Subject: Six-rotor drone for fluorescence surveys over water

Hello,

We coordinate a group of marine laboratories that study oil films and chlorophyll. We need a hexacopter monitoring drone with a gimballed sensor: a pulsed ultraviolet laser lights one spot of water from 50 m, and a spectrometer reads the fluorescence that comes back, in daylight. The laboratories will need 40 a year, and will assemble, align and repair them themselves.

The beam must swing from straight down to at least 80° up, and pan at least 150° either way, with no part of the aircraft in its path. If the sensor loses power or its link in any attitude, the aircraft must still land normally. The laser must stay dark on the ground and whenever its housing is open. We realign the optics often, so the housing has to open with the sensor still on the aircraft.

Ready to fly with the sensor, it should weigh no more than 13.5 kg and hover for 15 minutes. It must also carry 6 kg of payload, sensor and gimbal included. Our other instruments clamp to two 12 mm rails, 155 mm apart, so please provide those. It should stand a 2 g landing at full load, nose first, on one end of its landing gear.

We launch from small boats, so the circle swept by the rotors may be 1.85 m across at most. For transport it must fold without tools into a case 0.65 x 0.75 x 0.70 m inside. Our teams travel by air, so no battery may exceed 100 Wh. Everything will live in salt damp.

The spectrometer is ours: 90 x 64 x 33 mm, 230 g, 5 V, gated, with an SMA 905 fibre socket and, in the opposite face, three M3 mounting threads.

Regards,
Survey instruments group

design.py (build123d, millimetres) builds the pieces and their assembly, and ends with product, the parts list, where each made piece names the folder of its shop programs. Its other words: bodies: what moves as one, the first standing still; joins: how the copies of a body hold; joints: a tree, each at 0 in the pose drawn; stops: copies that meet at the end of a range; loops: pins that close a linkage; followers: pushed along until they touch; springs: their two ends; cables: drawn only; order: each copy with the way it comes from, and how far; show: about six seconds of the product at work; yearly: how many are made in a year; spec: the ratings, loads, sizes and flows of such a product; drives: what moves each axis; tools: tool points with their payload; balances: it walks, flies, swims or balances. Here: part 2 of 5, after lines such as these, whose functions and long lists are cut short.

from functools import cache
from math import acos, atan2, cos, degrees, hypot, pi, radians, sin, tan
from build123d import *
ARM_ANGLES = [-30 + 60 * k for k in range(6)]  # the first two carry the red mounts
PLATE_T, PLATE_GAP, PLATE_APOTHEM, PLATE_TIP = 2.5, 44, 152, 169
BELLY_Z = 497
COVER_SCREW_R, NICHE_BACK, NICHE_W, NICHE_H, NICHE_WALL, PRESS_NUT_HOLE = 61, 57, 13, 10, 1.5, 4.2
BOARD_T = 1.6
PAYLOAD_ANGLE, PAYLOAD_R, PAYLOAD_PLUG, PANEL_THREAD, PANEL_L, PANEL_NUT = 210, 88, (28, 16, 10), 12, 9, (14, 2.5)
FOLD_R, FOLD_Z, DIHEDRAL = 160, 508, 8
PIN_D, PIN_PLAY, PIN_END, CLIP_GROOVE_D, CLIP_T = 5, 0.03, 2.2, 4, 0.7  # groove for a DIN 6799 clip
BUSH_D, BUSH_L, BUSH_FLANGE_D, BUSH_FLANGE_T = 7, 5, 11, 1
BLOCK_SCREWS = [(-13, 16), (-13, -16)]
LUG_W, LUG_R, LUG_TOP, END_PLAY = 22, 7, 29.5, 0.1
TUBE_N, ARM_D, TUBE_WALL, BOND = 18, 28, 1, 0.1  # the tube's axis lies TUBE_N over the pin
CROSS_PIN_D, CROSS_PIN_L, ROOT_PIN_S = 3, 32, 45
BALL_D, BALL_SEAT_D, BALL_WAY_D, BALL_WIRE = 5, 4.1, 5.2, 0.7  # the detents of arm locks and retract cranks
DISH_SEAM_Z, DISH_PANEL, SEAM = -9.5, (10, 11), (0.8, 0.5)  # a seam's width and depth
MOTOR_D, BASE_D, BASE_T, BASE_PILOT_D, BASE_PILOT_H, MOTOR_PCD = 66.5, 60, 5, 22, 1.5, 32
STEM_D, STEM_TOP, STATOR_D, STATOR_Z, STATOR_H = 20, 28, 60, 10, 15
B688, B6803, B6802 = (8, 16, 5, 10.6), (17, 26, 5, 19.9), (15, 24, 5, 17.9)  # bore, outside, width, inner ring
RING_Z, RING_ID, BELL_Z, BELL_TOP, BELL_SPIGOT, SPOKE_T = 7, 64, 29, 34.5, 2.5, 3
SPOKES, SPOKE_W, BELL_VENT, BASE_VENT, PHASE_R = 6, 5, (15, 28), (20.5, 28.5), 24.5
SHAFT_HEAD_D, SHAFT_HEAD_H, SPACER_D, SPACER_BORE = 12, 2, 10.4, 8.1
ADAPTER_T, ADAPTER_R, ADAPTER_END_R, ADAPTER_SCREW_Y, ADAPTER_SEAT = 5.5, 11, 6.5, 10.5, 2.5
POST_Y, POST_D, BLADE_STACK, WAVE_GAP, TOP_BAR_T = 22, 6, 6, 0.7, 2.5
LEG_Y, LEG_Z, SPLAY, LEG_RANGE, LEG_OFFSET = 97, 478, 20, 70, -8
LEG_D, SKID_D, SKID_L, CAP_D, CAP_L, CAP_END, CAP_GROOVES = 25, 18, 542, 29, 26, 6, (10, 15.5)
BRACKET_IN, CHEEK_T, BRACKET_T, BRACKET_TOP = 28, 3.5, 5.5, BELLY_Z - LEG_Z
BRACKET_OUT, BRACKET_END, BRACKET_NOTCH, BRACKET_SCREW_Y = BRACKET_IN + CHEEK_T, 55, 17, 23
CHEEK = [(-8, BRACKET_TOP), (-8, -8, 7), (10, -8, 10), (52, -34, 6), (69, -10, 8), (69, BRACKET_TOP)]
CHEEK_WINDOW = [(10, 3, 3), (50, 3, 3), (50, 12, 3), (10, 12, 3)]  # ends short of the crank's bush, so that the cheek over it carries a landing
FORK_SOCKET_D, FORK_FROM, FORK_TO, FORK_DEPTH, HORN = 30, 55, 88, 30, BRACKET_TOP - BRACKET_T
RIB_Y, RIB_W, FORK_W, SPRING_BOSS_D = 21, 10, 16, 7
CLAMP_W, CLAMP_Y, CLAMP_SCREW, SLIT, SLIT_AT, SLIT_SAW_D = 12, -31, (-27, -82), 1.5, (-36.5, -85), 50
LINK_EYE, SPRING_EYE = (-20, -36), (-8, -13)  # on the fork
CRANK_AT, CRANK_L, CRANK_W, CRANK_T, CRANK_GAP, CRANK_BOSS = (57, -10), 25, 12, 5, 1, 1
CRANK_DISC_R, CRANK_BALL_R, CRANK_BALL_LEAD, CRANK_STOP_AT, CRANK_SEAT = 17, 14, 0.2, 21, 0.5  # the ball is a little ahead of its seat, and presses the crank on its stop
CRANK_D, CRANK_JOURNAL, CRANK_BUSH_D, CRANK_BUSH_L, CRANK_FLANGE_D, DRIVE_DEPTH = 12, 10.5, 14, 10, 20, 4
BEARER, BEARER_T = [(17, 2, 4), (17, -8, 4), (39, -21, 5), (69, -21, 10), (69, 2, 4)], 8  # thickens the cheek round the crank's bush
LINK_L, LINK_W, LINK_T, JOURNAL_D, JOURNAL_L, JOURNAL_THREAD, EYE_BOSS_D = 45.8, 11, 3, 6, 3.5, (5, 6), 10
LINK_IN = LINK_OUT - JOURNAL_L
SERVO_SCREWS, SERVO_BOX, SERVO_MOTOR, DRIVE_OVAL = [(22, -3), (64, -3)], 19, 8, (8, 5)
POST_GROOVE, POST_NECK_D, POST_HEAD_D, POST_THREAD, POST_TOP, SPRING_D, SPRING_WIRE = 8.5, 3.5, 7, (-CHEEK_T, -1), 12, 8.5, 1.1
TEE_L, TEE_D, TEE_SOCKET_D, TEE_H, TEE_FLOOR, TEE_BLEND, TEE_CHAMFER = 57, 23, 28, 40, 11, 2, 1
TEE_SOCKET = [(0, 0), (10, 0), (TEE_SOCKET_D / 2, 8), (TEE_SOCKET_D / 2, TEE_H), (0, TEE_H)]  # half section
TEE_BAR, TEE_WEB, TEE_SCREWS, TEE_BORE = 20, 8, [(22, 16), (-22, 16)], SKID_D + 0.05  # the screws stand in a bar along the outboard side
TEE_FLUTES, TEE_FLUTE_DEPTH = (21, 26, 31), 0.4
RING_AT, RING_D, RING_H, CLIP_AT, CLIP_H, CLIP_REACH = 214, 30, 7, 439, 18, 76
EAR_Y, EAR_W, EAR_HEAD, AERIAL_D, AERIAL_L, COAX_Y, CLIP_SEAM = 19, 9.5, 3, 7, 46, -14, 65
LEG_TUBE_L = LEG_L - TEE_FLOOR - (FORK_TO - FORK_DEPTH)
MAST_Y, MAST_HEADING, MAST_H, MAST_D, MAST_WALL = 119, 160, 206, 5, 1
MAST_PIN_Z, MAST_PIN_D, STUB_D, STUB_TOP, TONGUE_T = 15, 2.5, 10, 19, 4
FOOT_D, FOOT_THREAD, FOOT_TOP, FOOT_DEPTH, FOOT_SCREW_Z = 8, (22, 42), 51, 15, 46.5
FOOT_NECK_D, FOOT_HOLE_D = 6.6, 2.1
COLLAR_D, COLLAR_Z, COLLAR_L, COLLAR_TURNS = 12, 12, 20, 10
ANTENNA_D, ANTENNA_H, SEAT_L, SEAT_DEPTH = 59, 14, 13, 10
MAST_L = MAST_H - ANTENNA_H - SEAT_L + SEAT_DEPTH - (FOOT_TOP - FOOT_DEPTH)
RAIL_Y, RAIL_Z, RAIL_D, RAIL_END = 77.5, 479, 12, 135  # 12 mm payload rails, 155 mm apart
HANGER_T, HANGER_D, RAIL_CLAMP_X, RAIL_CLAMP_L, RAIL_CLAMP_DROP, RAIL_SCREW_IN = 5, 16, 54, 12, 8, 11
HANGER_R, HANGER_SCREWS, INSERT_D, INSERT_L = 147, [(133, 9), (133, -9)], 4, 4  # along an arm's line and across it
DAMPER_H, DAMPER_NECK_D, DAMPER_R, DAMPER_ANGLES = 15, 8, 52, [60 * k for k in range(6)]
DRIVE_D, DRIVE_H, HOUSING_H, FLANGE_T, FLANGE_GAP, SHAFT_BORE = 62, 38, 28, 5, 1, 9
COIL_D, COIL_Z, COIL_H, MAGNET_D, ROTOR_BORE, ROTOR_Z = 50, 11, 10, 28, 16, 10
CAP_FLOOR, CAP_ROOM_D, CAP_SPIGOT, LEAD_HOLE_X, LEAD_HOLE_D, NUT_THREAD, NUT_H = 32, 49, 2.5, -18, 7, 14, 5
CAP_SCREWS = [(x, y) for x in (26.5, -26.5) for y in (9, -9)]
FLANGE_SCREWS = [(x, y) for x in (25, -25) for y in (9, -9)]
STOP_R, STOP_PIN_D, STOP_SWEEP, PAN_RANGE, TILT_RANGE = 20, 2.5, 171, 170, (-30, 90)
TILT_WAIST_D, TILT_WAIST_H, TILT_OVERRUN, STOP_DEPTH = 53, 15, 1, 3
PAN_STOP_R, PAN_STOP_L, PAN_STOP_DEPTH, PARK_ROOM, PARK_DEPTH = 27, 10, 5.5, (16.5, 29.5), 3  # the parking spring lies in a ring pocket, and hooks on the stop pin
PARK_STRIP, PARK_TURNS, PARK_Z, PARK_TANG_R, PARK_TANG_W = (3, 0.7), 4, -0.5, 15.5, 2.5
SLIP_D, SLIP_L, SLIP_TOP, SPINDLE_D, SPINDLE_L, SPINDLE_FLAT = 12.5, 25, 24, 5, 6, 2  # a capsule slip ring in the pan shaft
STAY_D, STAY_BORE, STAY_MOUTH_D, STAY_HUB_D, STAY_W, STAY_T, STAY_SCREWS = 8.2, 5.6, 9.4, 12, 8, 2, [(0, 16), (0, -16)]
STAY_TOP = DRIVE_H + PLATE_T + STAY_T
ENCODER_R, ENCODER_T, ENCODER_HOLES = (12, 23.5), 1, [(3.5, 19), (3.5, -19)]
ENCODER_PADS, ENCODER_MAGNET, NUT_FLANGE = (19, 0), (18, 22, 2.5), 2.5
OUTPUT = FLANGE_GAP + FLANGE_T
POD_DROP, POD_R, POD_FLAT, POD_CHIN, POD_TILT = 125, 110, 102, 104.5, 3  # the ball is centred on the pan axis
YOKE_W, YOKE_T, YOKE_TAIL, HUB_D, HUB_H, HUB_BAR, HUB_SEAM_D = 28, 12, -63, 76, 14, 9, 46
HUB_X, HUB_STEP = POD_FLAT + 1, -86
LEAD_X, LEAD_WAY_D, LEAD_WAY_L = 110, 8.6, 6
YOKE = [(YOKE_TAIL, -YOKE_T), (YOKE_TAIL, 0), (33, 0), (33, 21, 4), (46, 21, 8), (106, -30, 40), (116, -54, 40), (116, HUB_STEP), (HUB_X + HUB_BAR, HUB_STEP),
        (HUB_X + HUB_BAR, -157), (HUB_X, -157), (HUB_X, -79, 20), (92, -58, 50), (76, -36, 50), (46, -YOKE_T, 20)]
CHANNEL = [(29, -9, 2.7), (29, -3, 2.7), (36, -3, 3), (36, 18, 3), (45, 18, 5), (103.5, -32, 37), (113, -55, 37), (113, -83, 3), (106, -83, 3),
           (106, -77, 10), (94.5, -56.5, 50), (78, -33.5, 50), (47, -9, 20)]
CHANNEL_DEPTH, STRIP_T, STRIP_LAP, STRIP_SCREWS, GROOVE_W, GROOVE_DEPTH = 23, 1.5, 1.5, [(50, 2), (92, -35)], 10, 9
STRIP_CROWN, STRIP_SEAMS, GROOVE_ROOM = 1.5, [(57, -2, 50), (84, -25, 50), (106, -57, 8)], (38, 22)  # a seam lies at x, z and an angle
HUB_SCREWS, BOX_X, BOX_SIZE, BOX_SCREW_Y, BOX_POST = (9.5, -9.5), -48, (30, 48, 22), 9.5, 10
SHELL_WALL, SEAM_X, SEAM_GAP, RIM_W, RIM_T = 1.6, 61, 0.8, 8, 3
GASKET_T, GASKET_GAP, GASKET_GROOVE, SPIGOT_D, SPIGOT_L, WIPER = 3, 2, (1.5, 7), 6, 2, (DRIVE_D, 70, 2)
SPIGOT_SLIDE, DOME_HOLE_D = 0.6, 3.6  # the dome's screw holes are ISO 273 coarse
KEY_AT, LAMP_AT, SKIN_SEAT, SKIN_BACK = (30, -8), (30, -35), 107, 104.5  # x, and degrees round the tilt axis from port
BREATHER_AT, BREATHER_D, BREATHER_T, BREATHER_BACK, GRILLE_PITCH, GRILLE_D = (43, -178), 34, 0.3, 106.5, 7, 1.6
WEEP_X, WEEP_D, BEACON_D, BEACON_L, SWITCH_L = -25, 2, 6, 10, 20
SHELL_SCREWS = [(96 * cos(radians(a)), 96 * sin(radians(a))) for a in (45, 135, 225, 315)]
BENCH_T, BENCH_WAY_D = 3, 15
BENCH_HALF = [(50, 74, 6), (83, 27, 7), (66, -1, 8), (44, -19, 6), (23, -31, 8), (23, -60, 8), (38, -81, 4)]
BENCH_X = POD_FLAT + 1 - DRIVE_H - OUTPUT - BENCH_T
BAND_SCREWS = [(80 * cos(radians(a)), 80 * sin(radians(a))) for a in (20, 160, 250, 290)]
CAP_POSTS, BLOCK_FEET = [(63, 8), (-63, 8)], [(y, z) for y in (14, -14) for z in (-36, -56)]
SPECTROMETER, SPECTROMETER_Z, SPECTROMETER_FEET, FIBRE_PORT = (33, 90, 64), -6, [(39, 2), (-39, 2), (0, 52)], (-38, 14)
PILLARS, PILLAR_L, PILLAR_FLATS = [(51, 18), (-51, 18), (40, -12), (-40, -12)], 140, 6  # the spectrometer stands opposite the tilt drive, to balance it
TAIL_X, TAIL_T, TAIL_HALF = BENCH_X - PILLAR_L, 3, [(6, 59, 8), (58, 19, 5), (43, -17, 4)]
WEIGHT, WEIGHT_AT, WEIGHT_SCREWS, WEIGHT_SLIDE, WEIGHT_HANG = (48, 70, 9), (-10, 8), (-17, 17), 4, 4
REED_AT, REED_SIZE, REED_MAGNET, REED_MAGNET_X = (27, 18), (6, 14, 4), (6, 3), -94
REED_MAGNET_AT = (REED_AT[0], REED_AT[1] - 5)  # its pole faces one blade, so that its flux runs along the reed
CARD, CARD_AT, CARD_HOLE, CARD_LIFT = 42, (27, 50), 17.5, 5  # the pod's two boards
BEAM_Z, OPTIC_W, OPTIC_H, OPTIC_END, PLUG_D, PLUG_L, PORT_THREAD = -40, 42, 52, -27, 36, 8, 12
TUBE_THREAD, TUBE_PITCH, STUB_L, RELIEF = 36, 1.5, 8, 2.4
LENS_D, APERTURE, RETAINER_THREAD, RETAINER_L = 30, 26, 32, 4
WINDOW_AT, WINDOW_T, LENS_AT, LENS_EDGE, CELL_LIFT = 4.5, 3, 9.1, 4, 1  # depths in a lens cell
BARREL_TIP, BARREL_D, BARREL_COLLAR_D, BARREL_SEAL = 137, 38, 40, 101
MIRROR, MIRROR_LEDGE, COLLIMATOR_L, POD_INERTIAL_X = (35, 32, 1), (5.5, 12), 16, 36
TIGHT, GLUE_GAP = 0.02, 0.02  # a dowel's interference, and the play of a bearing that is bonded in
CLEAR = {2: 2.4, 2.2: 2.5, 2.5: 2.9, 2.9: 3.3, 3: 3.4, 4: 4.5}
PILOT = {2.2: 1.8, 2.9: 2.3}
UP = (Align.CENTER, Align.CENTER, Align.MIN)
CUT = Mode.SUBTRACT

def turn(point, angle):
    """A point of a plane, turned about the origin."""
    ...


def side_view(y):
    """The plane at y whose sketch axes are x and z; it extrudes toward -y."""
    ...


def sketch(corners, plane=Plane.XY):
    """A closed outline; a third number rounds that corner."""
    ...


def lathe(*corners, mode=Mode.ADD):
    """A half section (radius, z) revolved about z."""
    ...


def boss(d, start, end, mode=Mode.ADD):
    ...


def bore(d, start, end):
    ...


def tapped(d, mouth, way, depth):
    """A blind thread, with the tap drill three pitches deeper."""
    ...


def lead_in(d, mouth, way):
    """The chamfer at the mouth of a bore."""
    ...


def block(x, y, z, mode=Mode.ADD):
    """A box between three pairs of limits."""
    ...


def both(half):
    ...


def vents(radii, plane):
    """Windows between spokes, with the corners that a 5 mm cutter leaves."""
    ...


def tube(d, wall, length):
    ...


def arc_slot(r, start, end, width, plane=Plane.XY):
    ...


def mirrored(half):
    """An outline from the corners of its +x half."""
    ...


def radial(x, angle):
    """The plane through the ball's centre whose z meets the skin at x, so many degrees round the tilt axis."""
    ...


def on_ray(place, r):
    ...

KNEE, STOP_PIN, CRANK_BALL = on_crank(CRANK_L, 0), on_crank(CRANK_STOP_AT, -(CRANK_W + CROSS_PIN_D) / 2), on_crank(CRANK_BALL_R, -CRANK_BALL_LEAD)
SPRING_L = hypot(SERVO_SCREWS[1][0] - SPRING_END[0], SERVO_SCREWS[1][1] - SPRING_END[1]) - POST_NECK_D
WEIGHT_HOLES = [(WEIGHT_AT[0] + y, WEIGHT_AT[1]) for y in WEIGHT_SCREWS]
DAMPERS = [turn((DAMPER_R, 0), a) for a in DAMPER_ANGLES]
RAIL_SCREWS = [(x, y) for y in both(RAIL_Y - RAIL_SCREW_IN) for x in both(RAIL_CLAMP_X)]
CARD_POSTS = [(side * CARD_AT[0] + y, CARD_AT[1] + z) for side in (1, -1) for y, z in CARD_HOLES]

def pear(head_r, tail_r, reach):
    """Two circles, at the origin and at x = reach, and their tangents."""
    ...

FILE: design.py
def make_motor_bell():
    r, spigot, hole, hub = MOTOR_D / 2, (RING_ID - 0.04) / 2, B688[0] / 2, BELL_VENT[0] - 1
    with BuildPart() as p:
        lathe((hole, STEM_TOP), (5.2, STEM_TOP), (5.2, BELL_Z), (hub, BELL_Z), (hub, BELL_TOP - SPOKE_T), (spigot - 1.5, BELL_TOP - SPOKE_T),
              (spigot - 1.5, BELL_Z - BELL_SPIGOT), (spigot - 0.3, BELL_Z - BELL_SPIGOT), (spigot, BELL_Z - BELL_SPIGOT + 0.3), (spigot, BELL_Z), (r, BELL_Z), (r, BELL_TOP - 2), (r - 2, BELL_TOP), (hole, BELL_TOP))
        extrude(vents(BELL_VENT, Plane.XY.offset(BELL_Z)), BELL_TOP - BELL_Z, mode=CUT)
        for y in both(ADAPTER_SCREW_Y):
            bore(3, (0, y, BELL_Z), (0, y, BELL_TOP))
    return p.part


def make_motor_shaft():
    run, press, head = (B688[0] + 0.008) / 2, (B688[0] + 0.04) / 2, SHAFT_HEAD_D / 2 - 0.02
    with BuildPart() as p:
        lathe((0, 0.1), (run - 0.4, 0.1), (run, 0.5), (run, STEM_TOP + 0.2), (press, STEM_TOP + 0.7), (press, BELL_TOP), (head, BELL_TOP),
              (head, BELL_TOP + SHAFT_HEAD_H - 0.4), (head - 0.4, BELL_TOP + SHAFT_HEAD_H), (0, BELL_TOP + SHAFT_HEAD_H))
        tapped(5, (0, 0, 0.1), (0, 0, 1), 8.5)
    return p.part


def make_bearing_spacer():  # the shaft's screw clamps both inner rings through it, and not through the balls
    return tube(SPACER_D, (SPACER_D - SPACER_BORE) / 2, STEM_TOP - 2 * B688[2])


def adapter_outline():
    with BuildSketch() as s:
        with PolarLocations(0, 2, start_angle=90):
            add(pear(ADAPTER_R, ADAPTER_END_R, POST_Y))
    return s.sketch


def make_propeller_adapter():
    """The screws clamp the top bar hard on the posts; a wave washer gives each blade its friction."""
    top = ADAPTER_T + BLADE_STACK
    with BuildPart() as p:
        extrude(adapter_outline(), ADAPTER_T)
        bore(SHAFT_HEAD_D, (0, 0, 0), (0, 0, ADAPTER_T))
        lead_in(SHAFT_HEAD_D, (0, 0, 0), (0, 0, 1))
        for side in (1, -1):
            boss(POST_D - 0.04, (0, side * POST_Y, ADAPTER_T), (0, side * POST_Y, top))
            bore(3, (0, side * POST_Y, 0), (0, side * POST_Y, top))
            bore(CLEAR[3], (0, side * ADAPTER_SCREW_Y, 0), (0, side * ADAPTER_SCREW_Y, ADAPTER_T))
            bore(6, (0, side * ADAPTER_SCREW_Y, ADAPTER_SEAT), (0, side * ADAPTER_SCREW_Y, ADAPTER_T))
    return p.part


def make_top_bar():
    with BuildPart() as p:
        with BuildSketch():
            add(adapter_outline())
            Circle(SHAFT_HEAD_D / 2, mode=CUT)
            with Locations(*[(0, y) for y in both(POST_Y)]):
                Circle(CLEAR[3] / 2, mode=CUT)
        extrude(amount=TOP_BAR_T)
    return p.part


# ================================================================ retracts and legs
def make_retract_bracket():
    """Both cheeks are drilled alike, so that the servo can stand aft on either side of the aircraft."""
    with BuildPart() as p:
        extrude(sketch(CHEEK, Plane.YZ), BRACKET_OUT, both=True)
        extrude(sketch(CHEEK_WINDOW, Plane.YZ), BRACKET_OUT, both=True, mode=CUT)
        block(both(BRACKET_IN), both(100), (-50, HORN), CUT)
        notch = [(-BRACKET_NOTCH, BRACKET_END, 8.5), (BRACKET_NOTCH, BRACKET_END, 8.5), (BRACKET_NOTCH, 80), (-BRACKET_NOTCH, 80)]
        extrude(sketch(notch), BRACKET_TOP, mode=CUT)  # the arm folds through it; the heels beside it carry a landing into the hinge block
        for d, (y, z) in [(PIN_D, (0, 0)), (CRANK_BUSH_D, CRANK_AT), (BALL_WAY_D, CRANK_BALL), (CROSS_PIN_D - TIGHT, STOP_PIN), *[(3, at) for at in SERVO_SCREWS]]:
            bore(d, (-BRACKET_OUT, y, z), (BRACKET_OUT, y, z))
        for side in (1, -1):
            lead_in(PIN_D, (side * BRACKET_OUT, 0, 0), (-side, 0, 0))
            lead_in(CRANK_BUSH_D, (side * BRACKET_OUT, *CRANK_AT), (-side, 0, 0))
        for x, y in [(0, BRACKET_SCREW_Y), *[(x, FOLD_R + r - LEG_Y) for r, x in BLOCK_SCREWS]]:
            bore(CLEAR[4], (x, y, HORN), (x, y, BRACKET_TOP))
    return p.part


def make_leg_fork():
    """The leg runs down -z; +y is outboard. The horn meets the bracket when the leg is up."""
    barrel = BRACKET_IN - BUSH_FLANGE_T - END_PLAY / 2
    with BuildPart() as p:
        extrude(sketch([(LUG_R + 1, LUG_R + 1, LUG_R + 0.5), (LUG_R + 1, -36, 8), (HORN, -46, 3), (HORN, -FORK_FROM), (CLAMP_Y, -FORK_FROM), (CLAMP_Y, -50), (-26, -33, 7),
                        (-13, -9, 12), (-LUG_R - 1, LUG_R + 1, LUG_R + 0.5)], Plane.YZ), FORK_W / 2, both=True)
        extrude(sketch([(3, -11, 3.2), (3, -50, 3.2), (-13.5, -50, 3.2), (-13.5, -25, 3.2)], Plane.YZ), FORK_W / 2, both=True, mode=CUT)
        boss(SPRING_BOSS_D, (-LUG_W / 2, *SPRING_EYE), (LUG_W / 2, *SPRING_EYE))
        boss(2 * LUG_R - 1, (-barrel, 0, 0), (barrel, 0, 0))
        boss(EYE_BOSS_D, (-LINK_IN, *LINK_EYE), (LINK_IN, *LINK_EYE))
        with BuildSketch(Plane.XY.offset(-FORK_TO)) as collar:
            with Locations((0, LEG_OFFSET)):
                Circle(FORK_SOCKET_D / 2)
            with Locations((0, CLAMP_Y)):
                Rectangle(CLAMP_W, 12, align=(Align.CENTER, Align.MIN))
            Rectangle(RIB_W, RIB_Y, align=(Align.CENTER, Align.MIN))
            fillet(collar.vertices().filter_by(lambda v: CLAMP_Y + 1 < v.Y < RIB_Y - 1 and abs(v.X) < CLAMP_W), 4.2)
        extrude(amount=FORK_TO - FORK_FROM)
        flank = LEG_OFFSET + FORK_SOCKET_D / 2 + 1
        extrude(sketch([(HORN, -FORK_FROM), (HORN, -58, 5.5), (RIB_Y, -63), (RIB_Y, -65), (flank, -84, 6), (flank, -FORK_TO), (2 * RIB_Y, -FORK_TO), (2 * RIB_Y, -FORK_FROM)], Plane.YZ),
                LUG_W, both=True, mode=CUT)
        bore(LEG_D + 0.05, (0, LEG_OFFSET, -FORK_TO), (0, LEG_OFFSET, FORK_DEPTH - FORK_TO))
        lead_in(LEG_D + 0.05, (0, LEG_OFFSET, -FORK_TO), (0, 0, 1))
        bore(SLIT_SAW_D, (-SLIT / 2, *SLIT_AT), (SLIT / 2, *SLIT_AT))
        bore(BUSH_D, (-barrel, 0, 0), (barrel, 0, 0))
        for side in (1, -1):
            lead_in(BUSH_D, (side * barrel, 0, 0), (-side, 0, 0))
            tapped(3, (side * LUG_W / 2, *SPRING_EYE), (-side, 0, 0), 5)
            tapped(JOURNAL_THREAD[0], (side * LINK_IN, *LINK_EYE), (-side, 0, 0), JOURNAL_THREAD[1] + 1.5)
        bore(3, (-CLAMP_W, *CLAMP_SCREW), (0, *CLAMP_SCREW))
        bore(CLEAR[3], (0, *CLAMP_SCREW), (CLAMP_W, *CLAMP_SCREW))
    return p.part


def make_crank_bearer():
    with BuildPart() as p:
        extrude(sketch(BEARER), BEARER_T)
        for d, (x, y) in [(CRANK_BUSH_D, CRANK_AT), (BALL_WAY_D, CRANK_BALL), *[(3.2, at) for at in SERVO_SCREWS]]:
            bore(d, (x, y, 0), (x, y, BEARER_T))
        for z, into in ((0, 1), (BEARER_T, -1)):
            lead_in(CRANK_BUSH_D, (*CRANK_AT, z), (0, 0, into))
    return p.part


def make_crank():
    """Its own journal carries a landing into the bracket; the servo only turns it. The detent ball runs on the disc."""
    r = (CRANK_D - PIN_PLAY) / 2
    with BuildPart() as p:
        with BuildSketch() as arm:
            Circle(CRANK_DISC_R)
            with Locations((CRANK_L / 2, 0)):
                SlotCenterToCenter(CRANK_L, CRANK_W)
            fillet(arm.vertices().filter_by(lambda v: 0 < v.X < CRANK_DISC_R), 3.2)
        extrude(amount=CRANK_T)
        boss(2 * r, (0, 0, -CRANK_JOURNAL), (0, 0, 0))
        with BuildSketch(Plane.XY.offset(-CRANK_JOURNAL)):
            SlotOverall(DRIVE_OVAL[0] + 0.1, DRIVE_OVAL[1] + 0.1)
        extrude(amount=DRIVE_DEPTH, mode=CUT)
        boss(EYE_BOSS_D, (CRANK_L, 0, CRANK_T), (CRANK_L, 0, CRANK_T + CRANK_BOSS))
        bore(JOURNAL_THREAD[0], (CRANK_L, 0, 0), (CRANK_L, 0, CRANK_T + CRANK_BOSS))
        bore(BALL_SEAT_D, (CRANK_BALL_R, 0, 0), (CRANK_BALL_R, 0, 1.5))
        bore(CLEAR[3], (0, 0, -CRANK_JOURNAL), (0, 0, CRANK_T))
        bore(5.8, (0, 0, CRANK_SEAT), (0, 0, CRANK_T))
    return p.part


def make_retract_link():
    with BuildPart() as p:
        with BuildSketch():
            with Locations((LINK_L / 2, 0)):
                SlotCenterToCenter(LINK_L, LINK_W)
            with Locations((0, 0), (LINK_L, 0)):
                Circle(JOURNAL_D / 2, mode=CUT)
        extrude(amount=LINK_T)
    return p.part


def make_spring_post():
    neck, head, (tip, relief) = POST_NECK_D / 2, POST_HEAD_D / 2, POST_THREAD
    with BuildPart() as p:
        lathe((0, tip), (1.1, tip), (1.5, tip + 0.4), (1.5, relief), (1.1, relief), (1.1, 0), (2.5, 0), (2.5, POST_GROOVE - 1), (neck, POST_GROOVE - 1), (neck, POST_GROOVE + 1),
              (head, POST_GROOVE + 1), (head, POST_TOP - 0.3), (head - 0.3, POST_TOP), (0, POST_TOP))
        for side in (1, -1):  # for a 6 mm spanner
            block(both(POST_HEAD_D), (side * 3, side * POST_HEAD_D), (POST_GROOVE, POST_TOP), CUT)
    return p.part


def make_leg_spring():
    return tube(SPRING_D, SPRING_WIRE, SPRING_L)


def make_leg_tube():
    return tube(LEG_D, TUBE_WALL, LEG_TUBE_L)


def make_skid_tube():
    return tube(SKID_D, TUBE_WALL, SKID_L)


def make_skid_tee():
    """Carries the 46 N m of a landing on one end of the skid. The leg is bonded in a closed socket; the sleeve is slit along its outboard side, and clamps the skid."""
    end, flute_y = TEE_L / 2, TEE_SOCKET_D / 2 + TEE_BLEND - TEE_FLUTE_DEPTH
    with BuildPart() as p:
        boss(TEE_D, (-end, 0, 0), (end, 0, 0))
        block(both(end), (0, TEE_BAR), both(TEE_WEB / 2))
        lathe(*TEE_SOCKET)
        creases = lambda edge: edge.geom_type == GeomType.BSPLINE or (abs(abs(edge.center().Z) - TEE_WEB / 2) < 0.01 and abs(edge.center().X) < end - 1 and edge.center().Y < TEE_BAR - 1)
        fillet(p.edges().filter_by(creases), TEE_BLEND)
        ends = p.faces().sort_by(Axis.X)
        chamfer(ends[0].edges() + ends[-1].edges(), TEE_CHAMFER)
        for z in TEE_FLUTES:
            bore(2 * TEE_BLEND, (-end, flute_y, z), (end, flute_y, z))
        bore(TEE_BORE, (-end, 0, 0), (end, 0, 0))
        bore(LEG_D + 2 * BOND, (0, 0, TEE_FLOOR), (0, 0, TEE_H))
        lead_in(LEG_D + 2 * BOND, (0, 0, TEE_H), (0, 0, -1))
        for side in (1, -1):
            lead_in(TEE_BORE, (side * end, 0, 0), (-side, 0, 0))
        block(both(end), (0, TEE_BAR), both(SLIT / 2), CUT)
        for x, y in TEE_SCREWS:
            bore(CLEAR[3], (x, y, -TEE_WEB), (x, y, TEE_WEB))
    return p.part


def leg_band(height, side):
    """A slit band round the leg, with its ears outboard (1) or inboard (-1)."""
    with BuildPart() as p:
        Cylinder(RING_D / 2, height)
        extrude(sketch([(0, -height / 2), (side * (EAR_Y + 3.5), -height / 2, 2), (side * (EAR_Y + 3.5), height / 2, 2), (0, height / 2)],
                       Plane.YZ.offset(EAR_HEAD - EAR_W)), EAR_W)
        Cylinder((LEG_D + 0.1) / 2, height, mode=CUT)
        block(both(SLIT / 2), (0, side * RING_D), both(height), CUT)
        bore(CLEAR[2.2], (0, side * EAR_Y, 0), (EAR_W, side * EAR_Y, 0))
        bore(PILOT[2.2], (0, side * EAR_Y, 0), (-EAR_W, side * EAR_Y, 0))
    return p.part


def make_leg_ring():
    with BuildPart() as p:
        add(leg_band(RING_H, -1))
        bore(3, (0, COAX_Y, -RING_H), (0, COAX_Y, RING_H))  # holds the aerial's lead
    return p.part


def make_aerial_clip():
    with BuildPart() as p:
        add(leg_band(CLIP_H, 1))
        extrude(sketch([(-5.5, -8, 2), (5.5, -8, 2), (5.5, 8, 2), (-5.5, 8, 2)], side_view(-LEG_D / 2 - 0.5)), CLIP_REACH - LEG_D / 2 - 0.5)
        extrude(sketch([(-RING_D / 2 - 0.4, -7), (-RING_D / 2 - 14, -7), (-RING_D / 2 - 4, -11), (-RING_D / 2 - 0.4, -19)], Plane.YZ), 2.5, both=True)  # gusset
        for side in (1, -1):
            block((side * (5.5 - SEAM[1]), side * 6), (5 - CLIP_REACH, -RING_D / 2 - 8), both(2), CUT)
            block((side * (5.5 - SEAM[1]), side * 6), (-CLIP_SEAM, SEAM[0] - CLIP_SEAM), both(CLIP_H), CUT)  # the seam of the tip
            block(both(6), (-CLIP_SEAM, SEAM[0] - CLIP_SEAM), (side * (8 - SEAM[1]), side * CLIP_H), CUT)
        bore(AERIAL_D + 0.2, (0, -CLIP_REACH, 0), (0, AERIAL_L - CLIP_REACH, 0))
        block(both(1.6), (AERIAL_L - CLIP_REACH - 1, -RING_D / 2 - 1), (-2, CLIP_H), CUT)  # way for the lead
    return p.part


def make_skid_cap():
    r, hole = CAP_D / 2, (SKID_D - 0.4) / 2
    with BuildPart() as p:
        grooves = [corner for z in CAP_GROOVES for corner in ((r, z - 0.5), (r - 0.3, z), (r, z + 0.5))]
        lathe((hole, 0), (r - 3, 0), (r, 7, 10), *grooves, (r, 19, 10), (r - 4, CAP_L, 3), (0, CAP_L), (0, CAP_L - CAP_END), (hole, CAP_L - CAP_END))
    return p.part


# ================================================================ antenna mast
def make_mast_base():
    floor, stub = MAST_PIN_Z - FOOT_D / 2, (STUB_D - 0.05) / 2
    with BuildPart() as p:
        lathe((0, 0), (10, 0), (10, 2), (9.5, 2.5), (COLLAR_D / 2, 2.5), (COLLAR_D / 2, 8), (stub, 9), (stub, STUB_TOP - 0.4), (stub - 0.4, STUB_TOP), (0, STUB_TOP))
        block(both(STUB_D), both(TONGUE_T / 2 + 0.05), (floor, STUB_TOP), CUT)
        bore(MAST_PIN_D - TIGHT, (0, -STUB_D, MAST_PIN_Z), (0, STUB_D, MAST_PIN_Z))
        tapped(4, (0, 0, 0), (0, 0, 1), 6.6)
    return p.part


def make_mast_foot():
    """The tongue's square heel stops the mast upright; its round toe lets it fold toward +x."""
    r, heel, neck = FOOT_D / 2, MAST_PIN_Z - FOOT_D / 2, FOOT_NECK_D / 2
    with BuildPart() as p:
        lathe((0, heel), (r, heel), (r, FOOT_THREAD[1] - 0.6), (neck, FOOT_THREAD[1]), (neck, FOOT_TOP), (0, FOOT_TOP))
        for side in (1, -1):
            block(both(FOOT_D), (side * TONGUE_T / 2, side * FOOT_D), (heel, FOOT_THREAD[0]), CUT)
        with BuildSketch(Plane.XZ):
            with Locations((0, heel)):
                Rectangle(FOOT_D, r, align=Align.MIN)
            with Locations((0, MAST_PIN_Z)):
                Circle(r, mode=CUT)
        extrude(amount=FOOT_D, both=True, mode=CUT)
        bore(MAST_PIN_D + 0.05, (0, -r, MAST_PIN_Z), (0, r, MAST_PIN_Z))
        bore(MAST_D + 0.05, (0, 0, FOOT_TOP - FOOT_DEPTH), (0, 0, FOOT_TOP))
        bore(FOOT_HOLE_D, (0, -r, FOOT_SCREW_Z), (0, r, FOOT_SCREW_Z))  # the cross screw's nut also stops the collar
    return p.part


def make_mast_collar():
    r, step, top = COLLAR_D / 2, STUB_TOP - COLLAR_Z, COLLAR_L
    with BuildPart() as p:
        lathe((STUB_D / 2 + 0.3, 0), (r, 0), (r, top - 3), (r - 1, top), (FOOT_D / 2, top), (FOOT_D / 2, step), (STUB_D / 2, step), (STUB_D / 2, 0.3))
    return p.part


def make_mast_tube():
    z = FOOT_SCREW_Z - FOOT_TOP + FOOT_DEPTH
    with BuildPart() as p:
        add(tube(MAST_D, MAST_WALL, MAST_L))
        bore(FOOT_HOLE_D, (0, -MAST_D, z), (0, MAST_D, z))
    return p.part


def make_antenna_seat():
    hole = (MAST_D + 0.05) / 2
    with BuildPart() as p:
        lathe((hole, 0), (4, 0), (4.5, 0.5), (4.5, SEAT_L - 1.5), (11, SEAT_L - 1.5), (11, SEAT_L), (hole, SEAT_L))
    return p.part


# ================================================================ payload rails and damper plates
def make_rail():
    return tube(RAIL_D, TUBE_WALL, 2 * RAIL_END)

def make_left_hanger():
    """Hangs on two screws of its own, clear of the hinge block's; the origin is the rail's end."""
    top = BELLY_Z - RAIL_Z
    under = lambda r, across, *corner: (turn((r, across), ARM_ANGLES[1])[0] - RAIL_END, turn((r, across), ARM_ANGLES[1])[1] - RAIL_Y, *corner)
    middle, (back, half) = under(HANGER_R, 0), HANGER_SCREWS[0]
    with BuildPart() as p:
        extrude(sketch([under(back - 5, -half - 5, 4.5), under(back + 4, -half - 5, 4), under(HANGER_R + 5, -4, 3), under(HANGER_R + 5, 4, 3), under(back + 4, half + 5, 4),
                        under(back - 5, half + 5, 4.5)], Plane.XY.offset(top - HANGER_T)), HANGER_T)
        for at in HANGER_SCREWS:  # for heat-set inserts
            bore(INSERT_D, (*under(*at), top - HANGER_T), (*under(*at), top))
        for z, at, d in ((top - HANGER_T, middle, 9.5), (3, (-4, 0), 8)):
            with BuildSketch(Plane.XY.offset(z)):
                with Locations(at):
                    Circle(d / 2)
        loft()
        revolve(sketch([(-9, 0), (-9, HANGER_D / 2, 1), (2, HANGER_D / 2, 1.5), (2, 0)]), Axis.X)
        bore(RAIL_D + 2 * BOND, (-10, 0, 0), (0, 0, 0))
        lead_in(RAIL_D + 2 * BOND, (-9, 0, 0), (1, 0, 0))
    return p.part


def make_right_hanger():
    with BuildPart() as p:
        add(make_left_hanger())
        mirror(about=Plane.XZ, mode=Mode.REPLACE)
    return p.part


def make_rail_clamp():
    """One screw through the rail plate draws the slit shut; -y is inboard."""
    ear, r = -RAIL_SCREW_IN - 4, RAIL_CLAMP_DROP
    with BuildPart() as p:
        extrude(sketch([(ear, -r), (r + 0.5, -r, 4), (r + 0.5, r + 0.5, r), (-6, r + 0.5, 3), (-9, 6), (ear, 6, 2)], Plane.YZ), RAIL_CLAMP_L / 2, both=True)
        bore(RAIL_D + 0.1, (-RAIL_CLAMP_L, 0, 0), (RAIL_CLAMP_L, 0, 0))
        block(both(RAIL_CLAMP_L), (ear, 0), (-3, -3 + SLIT), CUT)
        bore(CLEAR[2.9], (0, -RAIL_SCREW_IN, -r), (0, -RAIL_SCREW_IN, -3))
        bore(PILOT[2.9], (0, -RAIL_SCREW_IN, -3), (0, -RAIL_SCREW_IN, r))
    return p.part


def make_rail_plate():
    x, y = RAIL_CLAMP_X + 10, RAIL_Y + 4
    with BuildPart() as p:
        with BuildSketch():
            add(sketch([(sx * u, sy * v, r) for sx, sy in ((1, 1), (-1, 1), (-1, -1), (1, -1)) for u, v, r in [(x, y, 6), (x - 18, y, 4), (x - 34, y - 22, 8)][::sx * sy]]))
            Circle(DRIVE_D / 2 + 6, mode=CUT)
            with Locations(*DAMPERS):
                Circle(DAMPER_NECK_D / 2, mode=CUT)
            with Locations(*RAIL_SCREWS):
                Circle(CLEAR[3] / 2, mode=CUT)
        extrude(amount=PLATE_T)
    return p.part


def make_gimbal_plate():
    with BuildPart() as p:
        with BuildSketch():
            add(sketch([turn((DAMPER_R + 11, 0, 9), a) for a in DAMPER_ANGLES]))
            SlotOverall(44, 14, mode=CUT)
            with Locations(*DAMPERS):
                Circle(DAMPER_NECK_D / 2, mode=CUT)
            with Locations(*CAP_SCREWS):
                Circle(CLEAR[3] / 2, mode=CUT)
            with Locations(*STAY_SCREWS):
                Circle(PRESS_NUT_HOLE / 2, mode=CUT)
        extrude(amount=PLATE_T)
    return p.part


def make_ring_stay():
    """Reaches down the pan shaft, holds the slip ring's spindle still by its flat, and sheathes the fixed leads."""
    foot, seat, r, way = SLIP_TOP + 1, STAY_TOP - STAY_T, STAY_D / 2, STAY_BORE / 2
    with BuildPart() as p:
        with BuildSketch(Plane.XY.offset(seat)):
            SlotCenterToCenter(2 * STAY_SCREWS[0][1], STAY_W, rotation=90)
            Circle(STAY_HUB_D / 2)
            with Locations(*STAY_SCREWS):
                Circle(CLEAR[3] / 2, mode=CUT)
        extrude(amount=STAY_T)
        lathe((0, foot), (r - 0.3, foot), (r, foot + 0.3), (r, DRIVE_H), (STAY_HUB_D / 2, seat), (0, seat))
        lathe((0, SLIP_TOP + SPINDLE_L), (way, SLIP_TOP + SPINDLE_L), (way, DRIVE_H - 0.5, 6), (STAY_MOUTH_D / 2, STAY_TOP), (0, STAY_TOP), mode=CUT)
        with BuildSketch(Plane.XY.offset(foot)):
            Circle(way)
            with Locations((-SPINDLE_FLAT - 0.25, 0)):
                Rectangle(SPINDLE_D, STAY_D, align=(Align.MAX, Align.CENTER), mode=CUT)
        extrude(amount=SLIP_TOP + SPINDLE_L - foot, mode=CUT)
    return p.part


# ================================================================ gimbal drives, alike for pan and tilt
def drive_housing(stop_r, depth, start, end):
    """The shaft's pin runs in an arc between these angles."""
    r, seat, coil = DRIVE_D / 2, (B6803[1] + GLUE_GAP) / 2, COIL_D / 2
    with BuildPart() as p:
        lathe((seat + 0.4, 0), (r - 0.5, 0), (r, 0.5), (r, HOUSING_H - 0.3), (r - 0.3, HOUSING_H), (coil + 0.5, HOUSING_H), (coil, HOUSING_H - 0.5), (coil, COIL_Z),
              (coil - 1.5, COIL_Z), (coil - 1.5, 7), (seat - 1.2, 7), (seat - 1.2, B6803[2]), (seat, B6803[2]), (seat, 0.4))
        extrude(arc_slot(stop_r, start, end, STOP_PIN_D + 1), depth, mode=CUT)
        for x, y in CAP_SCREWS:
            tapped(3, (x, y, HOUSING_H), (0, 0, -1), 10)
    return p.part


def make_drive_housing():
    """For pan; the stops protect the parking spring, whose tang lies in a notch of the hub."""
    with BuildPart() as p:
        add(drive_housing(PAN_STOP_R, PAN_STOP_DEPTH, -STOP_SWEEP, STOP_SWEEP))
        with BuildSketch():
            Circle(PARK_ROOM[1])
            Circle(PARK_ROOM[0], mode=CUT)
            SlotCenterPoint((PARK_ROOM[0], 0), (PARK_TANG_R, 0), PARK_TANG_W)
        extrude(amount=PARK_DEPTH, mode=CUT)
    return p.part


def make_tilt_housing():
    """The stops keep the lens off the arm, and the beam off the aircraft."""
    with BuildPart() as p:
        add(drive_housing(STOP_R, STOP_DEPTH, TILT_RANGE[0] - 90 - TILT_OVERRUN, TILT_RANGE[1] - 90 + TILT_OVERRUN))
        lathe((TILT_WAIST_D / 2, 0), (DRIVE_D, 0), (DRIVE_D, TILT_WAIST_H), (TILT_WAIST_D / 2, TILT_WAIST_H), mode=CUT)
    return p.part


def make_drive_cap():
    r, seat, spigot, low = DRIVE_D / 2, (B6802[1] + GLUE_GAP) / 2, (COIL_D - 0.03) / 2, HOUSING_H - CAP_SPIGOT
    with BuildPart() as p:
        lathe((seat - 1.2, low), (spigot - 0.4, low), (spigot, low + 0.4), (spigot, HOUSING_H), (r - 0.3, HOUSING_H), (r, HOUSING_H + 0.3), (r, DRIVE_H - 0.3), (r - 0.3, DRIVE_H),
              (CAP_ROOM_D / 2, DRIVE_H), (CAP_ROOM_D / 2, CAP_FLOOR), (seat + 0.3, CAP_FLOOR), (seat, CAP_FLOOR - 0.3), (seat, CAP_FLOOR - B6802[2]), (seat - 1.2, CAP_FLOOR - B6802[2]))
        for x, y in CAP_SCREWS:
            bore(3.2, (x, y, HOUSING_H), (x, y, DRIVE_H))
        for x, y in ENCODER_HOLES:
            bore(2, (x, y, low), (x, y, CAP_FLOOR))
        bore(LEAD_HOLE_D, (LEAD_HOLE_X, 0, low), (LEAD_HOLE_X, 0, CAP_FLOOR))
    return p.part


def drive_shaft(stop_r):
    r, hole, top = DRIVE_D / 2, SHAFT_BORE / 2, CAP_FLOOR + NUT_H
    big, rotor, small, thread = (B6803[0] + 0.01) / 2, (ROTOR_BORE - 0.04) / 2, (B6802[0] + 0.01) / 2, NUT_THREAD / 2
    with BuildPart() as p:
        lathe((hole + 2, -OUTPUT), (r - 0.5, -OUTPUT), (r, 0.5 - OUTPUT), (r, -FLANGE_GAP), (big + 1.2, -FLANGE_GAP), (big + 1.2, 0), (big, 0), (big, ROTOR_Z - 0.3), (big - 0.3, ROTOR_Z),
              (rotor, ROTOR_Z), (rotor, 24), (small, 25), (small, CAP_FLOOR - 0.8), (thread - 0.7, CAP_FLOOR - 0.8), (thread - 0.7, CAP_FLOOR + 0.7), (thread, CAP_FLOOR + 0.7),
              (thread, top - 0.7), (thread - 0.7, top), (hole + 0.8, top), (hole, top - 0.8), (hole, 2 - OUTPUT))
        for x, y in FLANGE_SCREWS:
            bore(3, (x, y, -OUTPUT), (x, y, 0))
        bore(STOP_PIN_D - TIGHT, (stop_r, 0, -OUTPUT), (stop_r, 0, 0))
    return p.part


def make_drive_shaft():
    """For pan; the slip ring is bonded in from below."""
    with BuildPart() as p:
        add(drive_shaft(PAN_STOP_R))
        bore(SLIP_D + 0.05, (0, 0, -OUTPUT), (0, 0, SLIP_TOP))
        lead_in(SLIP_D + 0.05, (0, 0, -OUTPUT), (0, 0, 1))
    return p.part


def make_tilt_shaft():
    return drive_shaft(STOP_R)


def make_drive_nut():
    """Preloads the bearings, and holds the magnet 2 mm over the Hall sensors, where its axial field is 23 mT."""
    seat = ENCODER_MAGNET[0] / 2
    with BuildPart() as p:
        lathe((NUT_THREAD / 2, 0), (8.7, 0), (10.5, 0.5), (10.5, NUT_FLANGE), (seat, NUT_FLANGE), (seat, NUT_H - 0.3), (seat - 0.3, NUT_H), (NUT_THREAD / 2, NUT_H))
        for side in (1, -1):
            block((side * 9.5, side * 12), both(12), (0, NUT_H), CUT)
    return p.part


def encoder_outline():
    with BuildSketch() as s:
        Circle(ENCODER_R[1])
        Circle(ENCODER_R[0], mode=CUT)
        with Locations((-1, 0)):
            Rectangle(DRIVE_D, DRIVE_D, align=(Align.MAX, Align.CENTER), mode=CUT)
    return s.sketch


def make_encoder_board():
    with BuildPart() as p:
        extrude(encoder_outline(), ENCODER_T)
        for x, y in ENCODER_HOLES:
            bore(2.2, (x, y, 0), (x, y, ENCODER_T))
    return p.part


# ================================================================ gimbal arm
def strip_outline(lap, plane):
    with BuildSketch(plane) as s:
        add(sketch(CHANNEL))
        offset(amount=lap)
    return s.sketch


def make_gimbal_arm():
    side, half = -YOKE_W / 2, GROOVE_W / 2
    with BuildPart() as p:
        extrude(sketch(YOKE, Plane.XZ), YOKE_W / 2, both=True)
        extrude(sketch(CHANNEL, side_view(side + CHANNEL_DEPTH)), CHANNEL_DEPTH, mode=CUT)
        extrude(strip_outline(STRIP_LAP, side_view(side + STRIP_T)), STRIP_T, mode=CUT)
        for x, z in STRIP_SCREWS:
            boss(5.5, (x, side + STRIP_T, z), (x, side + CHANNEL_DEPTH, z))
            tapped(2.5, (x, side + STRIP_T, z), (0, 1, 0), 6)
        with BuildSketch(Plane.XY.offset(-GROOVE_DEPTH)):  # cable groove under the pan drive
            add(sketch([(BOX_X + 2, -half, 3.2), (32.5, -half, 3.2), (32.5, half, 3.2), (BOX_X + 2, half, 3.2)]))
            RectangleRounded(*GROOVE_ROOM, 3.2)
        extrude(amount=GROOVE_DEPTH + 5, mode=CUT)
        with BuildSketch(Plane.YZ.offset(HUB_X + 2.5)):  # and behind the hub cover
            add(sketch([(-half, -2 * POD_DROP), (half, -2 * POD_DROP), (half, HUB_STEP, 3.2), (-half, HUB_STEP, 3.2)]))
        extrude(amount=HUB_H, mode=CUT)
        with BuildSketch(Plane.YZ.offset(HUB_X)):
            with Locations((0, -POD_DROP)):
                RectangleRounded(GROOVE_W, 47, 3.2)
        extrude(amount=HUB_BAR, mode=CUT)
        bore(LEAD_WAY_D, (LEAD_X, 0, HUB_STEP - 5), (LEAD_X, 0, HUB_STEP + LEAD_WAY_L))
        with Locations((LEAD_X, 0, HUB_STEP + LEAD_WAY_L)):  # the drill's point
            Cone(LEAD_WAY_D / 2, 0, 0.3 * LEAD_WAY_D, align=UP, mode=CUT)
        for x, y in FLANGE_SCREWS:
            bore(CLEAR[3], (x, y, -YOKE_T), (x, y, 0))
            bore(5.8, (x, y, -YOKE_T), (x, y, 5 - YOKE_T))
        for z, y in CAP_SCREWS:
            bore(CLEAR[3], (HUB_X, y, z - POD_DROP), (HUB_X + HUB_BAR, y, z - POD_DROP))
            bore(5.8, (HUB_X + HUB_BAR - 3, y, z - POD_DROP), (HUB_X + HUB_BAR, y, z - POD_DROP))
        for y in HUB_SCREWS:
            bore(2.5, (HUB_X, y, -POD_DROP), (HUB_X + HUB_BAR, y, -POD_DROP))
        for y in both(BOX_SCREW_Y):
            bore(CLEAR[3], (BOX_X, y, -YOKE_T), (BOX_X, y, 0))
            bore(5.8, (BOX_X, y, -YOKE_T), (BOX_X, y, 5 - YOKE_T))
    return p.part


def make_channel_cover():
    top = STRIP_T + STRIP_CROWN
    with BuildPart() as p:
        extrude(strip_outline(STRIP_LAP - 0.3, Plane.XY), top)
        chamfer(p.faces().sort_by(Axis.Z)[-1].edges(), STRIP_CROWN)
        for x, y, angle in STRIP_SEAMS:
            with Locations(Pos(x, y, top) * Rot(0, 0, angle)):
                Box(40, SEAM[0], 2 * SEAM[1], mode=CUT)
        for x, y in STRIP_SCREWS:
            bore(CLEAR[2.5], (x, y, 0), (x, y, STRIP_T))
            bore(5.2, (x, y, STRIP_T), (x, y, top))
    return p.part


def make_hub_cover():
    """z points out along the tilt axis; the arm enters from +x."""
    r = HUB_D / 2
    with BuildPart() as p:
        lathe((r - 2, 0), (r, 0), (r, 9, 4), (r - 5, HUB_H, 6), (0, HUB_H), (0, HUB_H - 2), (r - 5.8, HUB_H - 2, 4), (r - 2, 8.2, 2))
        with Locations((0, 0, HUB_H - SEAM[1])):  # a seam round the middle of its face
            add(ring(HUB_SEAM_D, HUB_SEAM_D + 2 * SEAM[0], SEAM[1]), mode=CUT)
        block((-32.3, r), both(YOKE_W / 2 + 0.3), (0, HUB_BAR + 0.3), CUT)
        for y in HUB_SCREWS:
            boss(8, (0, y, HUB_BAR), (0, y, HUB_H - 1))
            bore(CLEAR[2.5], (0, y, HUB_BAR), (0, y, HUB_H))
            bore(5.2, (0, y, HUB_H - 2), (0, y, HUB_H))
    return p.part


def make_control_tray():
    with BuildPart() as p:
        with BuildSketch():
            RectangleRounded(*BOX_SIZE[:2], 3)
            with Locations((8, 0)):
                RectangleRounded(11, GROOVE_W, 2, mode=CUT)  # way for the leads
        extrude(amount=2)
        for y in both(BOX_SCREW_Y):
            boss(6.5, (0, y, 0), (0, y, BOX_POST))
            bore(CLEAR[2.9], (0, y, 0), (0, y, BOX_POST))
    return p.part


def make_control_hood():
    x, y, h = BOX_SIZE
    with BuildPart() as p:
        with BuildSketch(Plane.XY.offset(2)):
            RectangleRounded(x, y, 3)
        extrude(amount=h - 2)
        fillet(p.faces().sort_by(Axis.Z)[-1].edges(), 1.5)
        with BuildSketch(Plane.XY.offset(2)):
            RectangleRounded(x - 3, y - 3, 1.5)
        extrude(amount=h - 3.5, mode=CUT)
        for at in both(BOX_SCREW_Y):  # these press the controller on the tray's posts
            boss(6.5, (0, at, BOX_POST + BOARD_T), (0, at, h - 1))
            bore(PILOT[2.9], (0, at, BOX_POST + BOARD_T), (0, at, h - 1.5))
    return p.part


# ================================================================ pod shells; x is the tilt axis
# A foam gasket seals the middle seam, sealant the cap's lap, an O-ring the barrel and a greased felt the tilt drive. The ball breathes through a membrane, and has a weep hole.
@cache
def ball(inset):
    """The pod's skin, or a room that far inside it: a sphere with flats at both ends of the tilt axis and round the lens."""
    with BuildPart() as p:
        Sphere(POD_R - inset, rotation=(0, 90, 0))
        block(both(POD_FLAT - inset), both(POD_R + 1), (inset - POD_CHIN, POD_R + 1), Mode.INTERSECT)
    return p.part


def rim_outline(outside, inside, plane):
    """The ring in which the two large shells meet."""
    with BuildSketch(plane) as s:
        for inset, mode in ((outside, Mode.ADD), (inside, CUT)):
            half = ((POD_R - inset) ** 2 - (POD_CHIN - inset) ** 2) ** 0.5
            with BuildLine():
                ThreePointArc((half, inset - POD_CHIN), (0, POD_R - inset), (-half, inset - POD_CHIN))
                Line((-half, inset - POD_CHIN), (half, inset - POD_CHIN))
            make_face(mode=mode)
    return s.sketch


def half_shell(side, reach):
    """From the middle seam out to x = side * reach, with rim and half of the lens collar."""
    seam = side * SEAM_GAP / 2
    with BuildPart() as p:
        add(ball(0))
        add(ball(SHELL_WALL), mode=CUT)
        extrude(rim_outline(1, RIM_W, Plane.YZ), SEAM_GAP / 2 + RIM_T, both=True)
        boss(BARREL_D + 6, (0, 0, 1 - POD_CHIN), (0, 0, 4.5 - BARREL_SEAL))
        block((seam, side * reach), both(POD_R + 1), both(POD_R + 1), Mode.INTERSECT)
        bore(BARREL_D + 0.4, (0, 0, -POD_R), (0, 0, 10 - BARREL_SEAL))
    return p.part


def inside_skin(posts):
    """Posts (d, x0, x1, y, z) along x, trimmed so that they end in the shell's wall."""
    with BuildPart() as p:
        for d, x0, x1, y, z in posts:
            boss(d, (x0, y, z), (x1, y, z))
        add(ball(SHELL_WALL / 2), mode=Mode.INTERSECT)
    return p.part


def make_pod_band():
    with BuildPart() as p:
        add(half_shell(1, SEAM_X))
        for screws, start, end in ((SHELL_SCREWS, SEAM_GAP / 2, 14), (BAND_SCREWS, BENCH_X, BENCH_X - 10)):  # lugs for dome and bench plate
            with BuildPart():
                with BuildSketch(Plane.YZ.offset(start)):
                    for y, z in screws:
                        with Locations((1.2 * y, 1.2 * z)):
                            SlotCenterToCenter(0.4 * hypot(y, z), 9, rotation=degrees(atan2(z, y)))
                extrude(amount=end - start)
                add(ball(SHELL_WALL / 2), mode=Mode.INTERSECT)
            for y, z in screws:
                bore(PILOT[2.9], (start, y, z), (end + 0.15 * (start - end), y, z))
        with BuildSketch(Plane.YZ):  # radial slots centre the dome, though the two shells shrink unequally
            for y, z in SHELL_SCREWS:
                with Locations((y, z)):
                    SlotCenterToCenter(SPIGOT_SLIDE, SPIGOT_D + 0.4, rotation=degrees(atan2(z, y)))
        extrude(amount=SEAM_GAP / 2 + SPIGOT_L + 0.3, mode=CUT)
        extrude(rim_outline(*GASKET_GROOVE, Plane.YZ), GASKET_GAP - SEAM_GAP / 2, mode=CUT)
        for place, seat, hole in ((KEY_AT, 17, PANEL_THREAD + 0.3), (LAMP_AT, 9, BEACON_D + 0.2)):
            boss(seat + 3, on_ray(place, SKIN_BACK), on_ray(place, POD_R - SHELL_WALL / 2))
            bore(seat, on_ray(place, SKIN_SEAT), on_ray(place, POD_R + 1))
            bore(hole, on_ray(place, SKIN_BACK), on_ray(place, POD_R + 1))
        with BuildPart():  # a flat land behind the grille takes the membrane
            boss(BREATHER_D + 1, on_ray(BREATHER_AT, BREATHER_BACK), on_ray(BREATHER_AT, POD_R))
            add(ball(SHELL_WALL / 2), mode=Mode.INTERSECT)
        with BuildSketch(radial(*BREATHER_AT).offset(BREATHER_BACK)):
            Circle(GRILLE_D / 2)
            for row in (1, 2):
                with PolarLocations(row * GRILLE_PITCH, 6 * row):
                    Circle(GRILLE_D / 2)
        extrude(amount=POD_R - BREATHER_BACK + 1, mode=CUT)
    return p.part


def make_pod_dome():
    with BuildPart() as p:
        add(half_shell(-1, POD_R))
        add(inside_skin([(10, -POD_FLAT, SEAM_GAP / 2, y, z) for y, z in SHELL_SCREWS]))  # they seat on the band with the gasket squeezed by a third
        for y, z in SHELL_SCREWS:
            boss(SPIGOT_D, (0, y, z), (SEAM_GAP / 2 + SPIGOT_L, y, z))
            bore(DOME_HOLE_D, (SEAM_GAP / 2 + SPIGOT_L, y, z), (-6, y, z))
            bore(6.4, (-6, y, z), (-POD_R, y, z))
        boss(REED_MAGNET[0] + 3, (SHELL_WALL / 2 - POD_FLAT, *REED_MAGNET_AT), (REED_MAGNET_X, *REED_MAGNET_AT))  # for the interlock's magnet
        bore(REED_MAGNET[0] + 0.1, (REED_MAGNET_X - REED_MAGNET[1], *REED_MAGNET_AT), (REED_MAGNET_X, *REED_MAGNET_AT))
        bore(WEEP_D, (WEEP_X, 0, -POD_R), (WEEP_X, 0, 4 - POD_CHIN))
    return p.part


def make_pod_cap():
    back, lip = BENCH_X + BENCH_T, ((POD_R - SHELL_WALL) ** 2 - SEAM_X**2) ** 0.5
    with BuildPart() as p:
        add(ball(0))
        add(ball(SHELL_WALL), mode=CUT)
        block((SEAM_X, POD_R), both(POD_R), both(POD_R), Mode.INTERSECT)
        revolve(sketch([(back + 0.3, lip - 2.2), (back + 0.3, lip - 0.4), (SEAM_X + 0.5, lip - 0.4), (SEAM_X + 0.5, lip + 0.6), (SEAM_X + 4, lip - 2.2)]), Axis.X)  # laps the seam
        edge = (POD_R**2 - SEAM_X**2) ** 0.5
        revolve(sketch([(SEAM_X, edge - SEAM[1]), (SEAM_X + SEAM[0], edge - 2 * SEAM[1]), (SEAM_X + SEAM[0], edge + 1), (SEAM_X, edge + 1)]), Axis.X, mode=CUT)
        add(inside_skin([(8, back, POD_FLAT, y, z) for y, z in CAP_POSTS]))
        for y, z in CAP_POSTS:
            bore(PILOT[2.9], (back, y, z), (back + 12, y, z))
        bore(DRIVE_D + 1.5, (POD_FLAT - 5, 0, 0), (POD_FLAT, 0, 0))
    return p.part


def make_pod_gasket():  # closed-cell EPDM sponge, adhesive on one side
    with BuildPart() as p:
        extrude(rim_outline(GASKET_GROOVE[0] + 0.3, GASKET_GROOVE[1] - 0.3, Plane.XY), GASKET_T)
        block(both(BARREL_D / 2 + 0.3), (-POD_R, -POD_R / 2), (0, GASKET_T), CUT)
    return p.part


# ================================================================ optics
def make_bench_plate():  # its x and y are the pod's y and z
    with BuildPart() as p:
        with BuildSketch():
            add(sketch(mirrored(BENCH_HALF)))
            Circle(BENCH_WAY_D / 2, mode=CUT)
            for side in (1, -1):
                with Locations((side * CARD_AT[0], CARD_AT[1])):
                    RectangleRounded(27, 32, 5, mode=CUT)
                add(sketch([(side * 51, 28, 2.5), (side * 69, 30, 2.5), (side * 51, 58, 2)]), mode=CUT)
                add(sketch([(side * 35, -5, 2.5), (side * 54, 1, 3), (side * 43, 22, 2.5), (side * 35, 22, 2.5)]), mode=CUT)
            with Locations((0, -51)):
                RectangleRounded(17, 44, 6, mode=CUT)
            with Locations(*FLANGE_SCREWS, *BLOCK_FEET, *PILLARS, *BAND_SCREWS, *CAP_POSTS):
                Circle(CLEAR[3] / 2, mode=CUT)
            with Locations(*CARD_POSTS):
                Circle(2.5 / 2, mode=CUT)
        extrude(amount=BENCH_T)
    return p.part


def make_tail_plate():  # its x and y are the pod's y and z
    with BuildPart() as p:
        with BuildSketch():
            add(sketch(mirrored(TAIL_HALF)))
            add(sketch([(-26, 18, 4), (16, 18, 4), (16, 36, 4), (0, 46, 5), (-26, 30, 4)]), mode=CUT)
            with Locations((0, -4)):
                RectangleRounded(56, 12, 4, mode=CUT)
            with Locations(*PILLARS, *SPECTROMETER_FEET):
                Circle(CLEAR[3] / 2, mode=CUT)
            with Locations(*WEIGHT_HOLES):
                Circle(3 / 2, mode=CUT)
        extrude(amount=TAIL_T)
    return p.part


def make_balance_weight():
    """Balances the tilt drive and the arm about pan; it slides on its screws to trim tilt, which is left heavy at the lens."""
    with BuildPart() as p:
        with BuildSketch():
            with Locations((0, -WEIGHT_HANG)):
                RectangleRounded(*WEIGHT[:2], 14)
            with Locations(*[(y, 0) for y in WEIGHT_SCREWS]):
                SlotCenterToCenter(2 * WEIGHT_SLIDE, CLEAR[3], rotation=90, mode=CUT)
        extrude(amount=WEIGHT[2])
    return p.part


def make_optic_block():  # from the point where the beams cross
    y, z = OPTIC_W / 2, OPTIC_H / 2
    with BuildPart() as p:
        block((OPTIC_END, BENCH_X), both(y), both(z))
        extrude(sketch([(20, 3 - z, 5.5), (BENCH_X - 7, 3 - z, 5.5), (BENCH_X - 7, z - 3, 5.5), (20, z - 3, 5.5)], Plane.XZ), y, both=True, mode=CUT)
        bore(TUBE_THREAD - TUBE_PITCH, (0, 0, -z), (0, 0, z))
        for side in (1, -1):
            bore(TUBE_THREAD, (0, 0, side * z), (0, 0, side * (z - STUB_L - 0.5)))
        bore(PLUG_D, (OPTIC_END, 0, 0), (OPTIC_END + PLUG_L, 0, 0))
        lead_in(PLUG_D, (OPTIC_END, 0, 0), (1, 0, 0))
        bore(PLUG_D - 2, (OPTIC_END, 0, 0), (14, 0, 0))
        bore(PORT_THREAD, (0, -y, 0), (0, y, 0))
        bore(3, (OPTIC_END + PLUG_L / 2, 0, 0), (OPTIC_END + PLUG_L / 2, 0, z))
        for fy, fz in BLOCK_FEET:
            bore(3, (BENCH_X, fy, fz - BEAM_Z), (BENCH_X - 8, fy, fz - BEAM_Z))
    return p.part


def make_mirror_seat():
    """The plate is bonded flat on a milled ledge. A screwdriver turns the plug and a set screw locks it; the fibre's slide does the fine aiming."""
    r, nose, (floor, top) = (PLUG_D - 0.04) / 2, PLUG_D / 2 - 1.3, MIRROR_LEDGE
    with BuildPart() as p:
        lathe((0, 0), (r - 0.4, 0), (r, 0.4), (r, PLUG_L - 0.4), (r - 0.4, PLUG_L), (nose, PLUG_L), (nose, top), (0, top))
        block(both(PLUG_D), (-PLUG_D, MIRROR[2] / 2), (floor, top), CUT)
        with BuildSketch():
            SlotOverall(14, 2)
        extrude(amount=2, mode=CUT)
    return p.part


def lens_cell():
    """The inside of a lens cell from its mouth at z = 0: thread, run-out, seat and aperture."""
    seat, floor = (LENS_D + 0.1) / 2, LENS_AT + LENS_EDGE
    return [(RETAINER_THREAD / 2, 0), (RETAINER_THREAD / 2, WINDOW_AT + 0.5), (RETAINER_THREAD / 2 - 0.5, WINDOW_AT + 0.5), (RETAINER_THREAD / 2 - 0.5, WINDOW_AT + 2.5),
            (seat, WINDOW_AT + 2.5), (seat, floor), (APERTURE / 2, floor)]
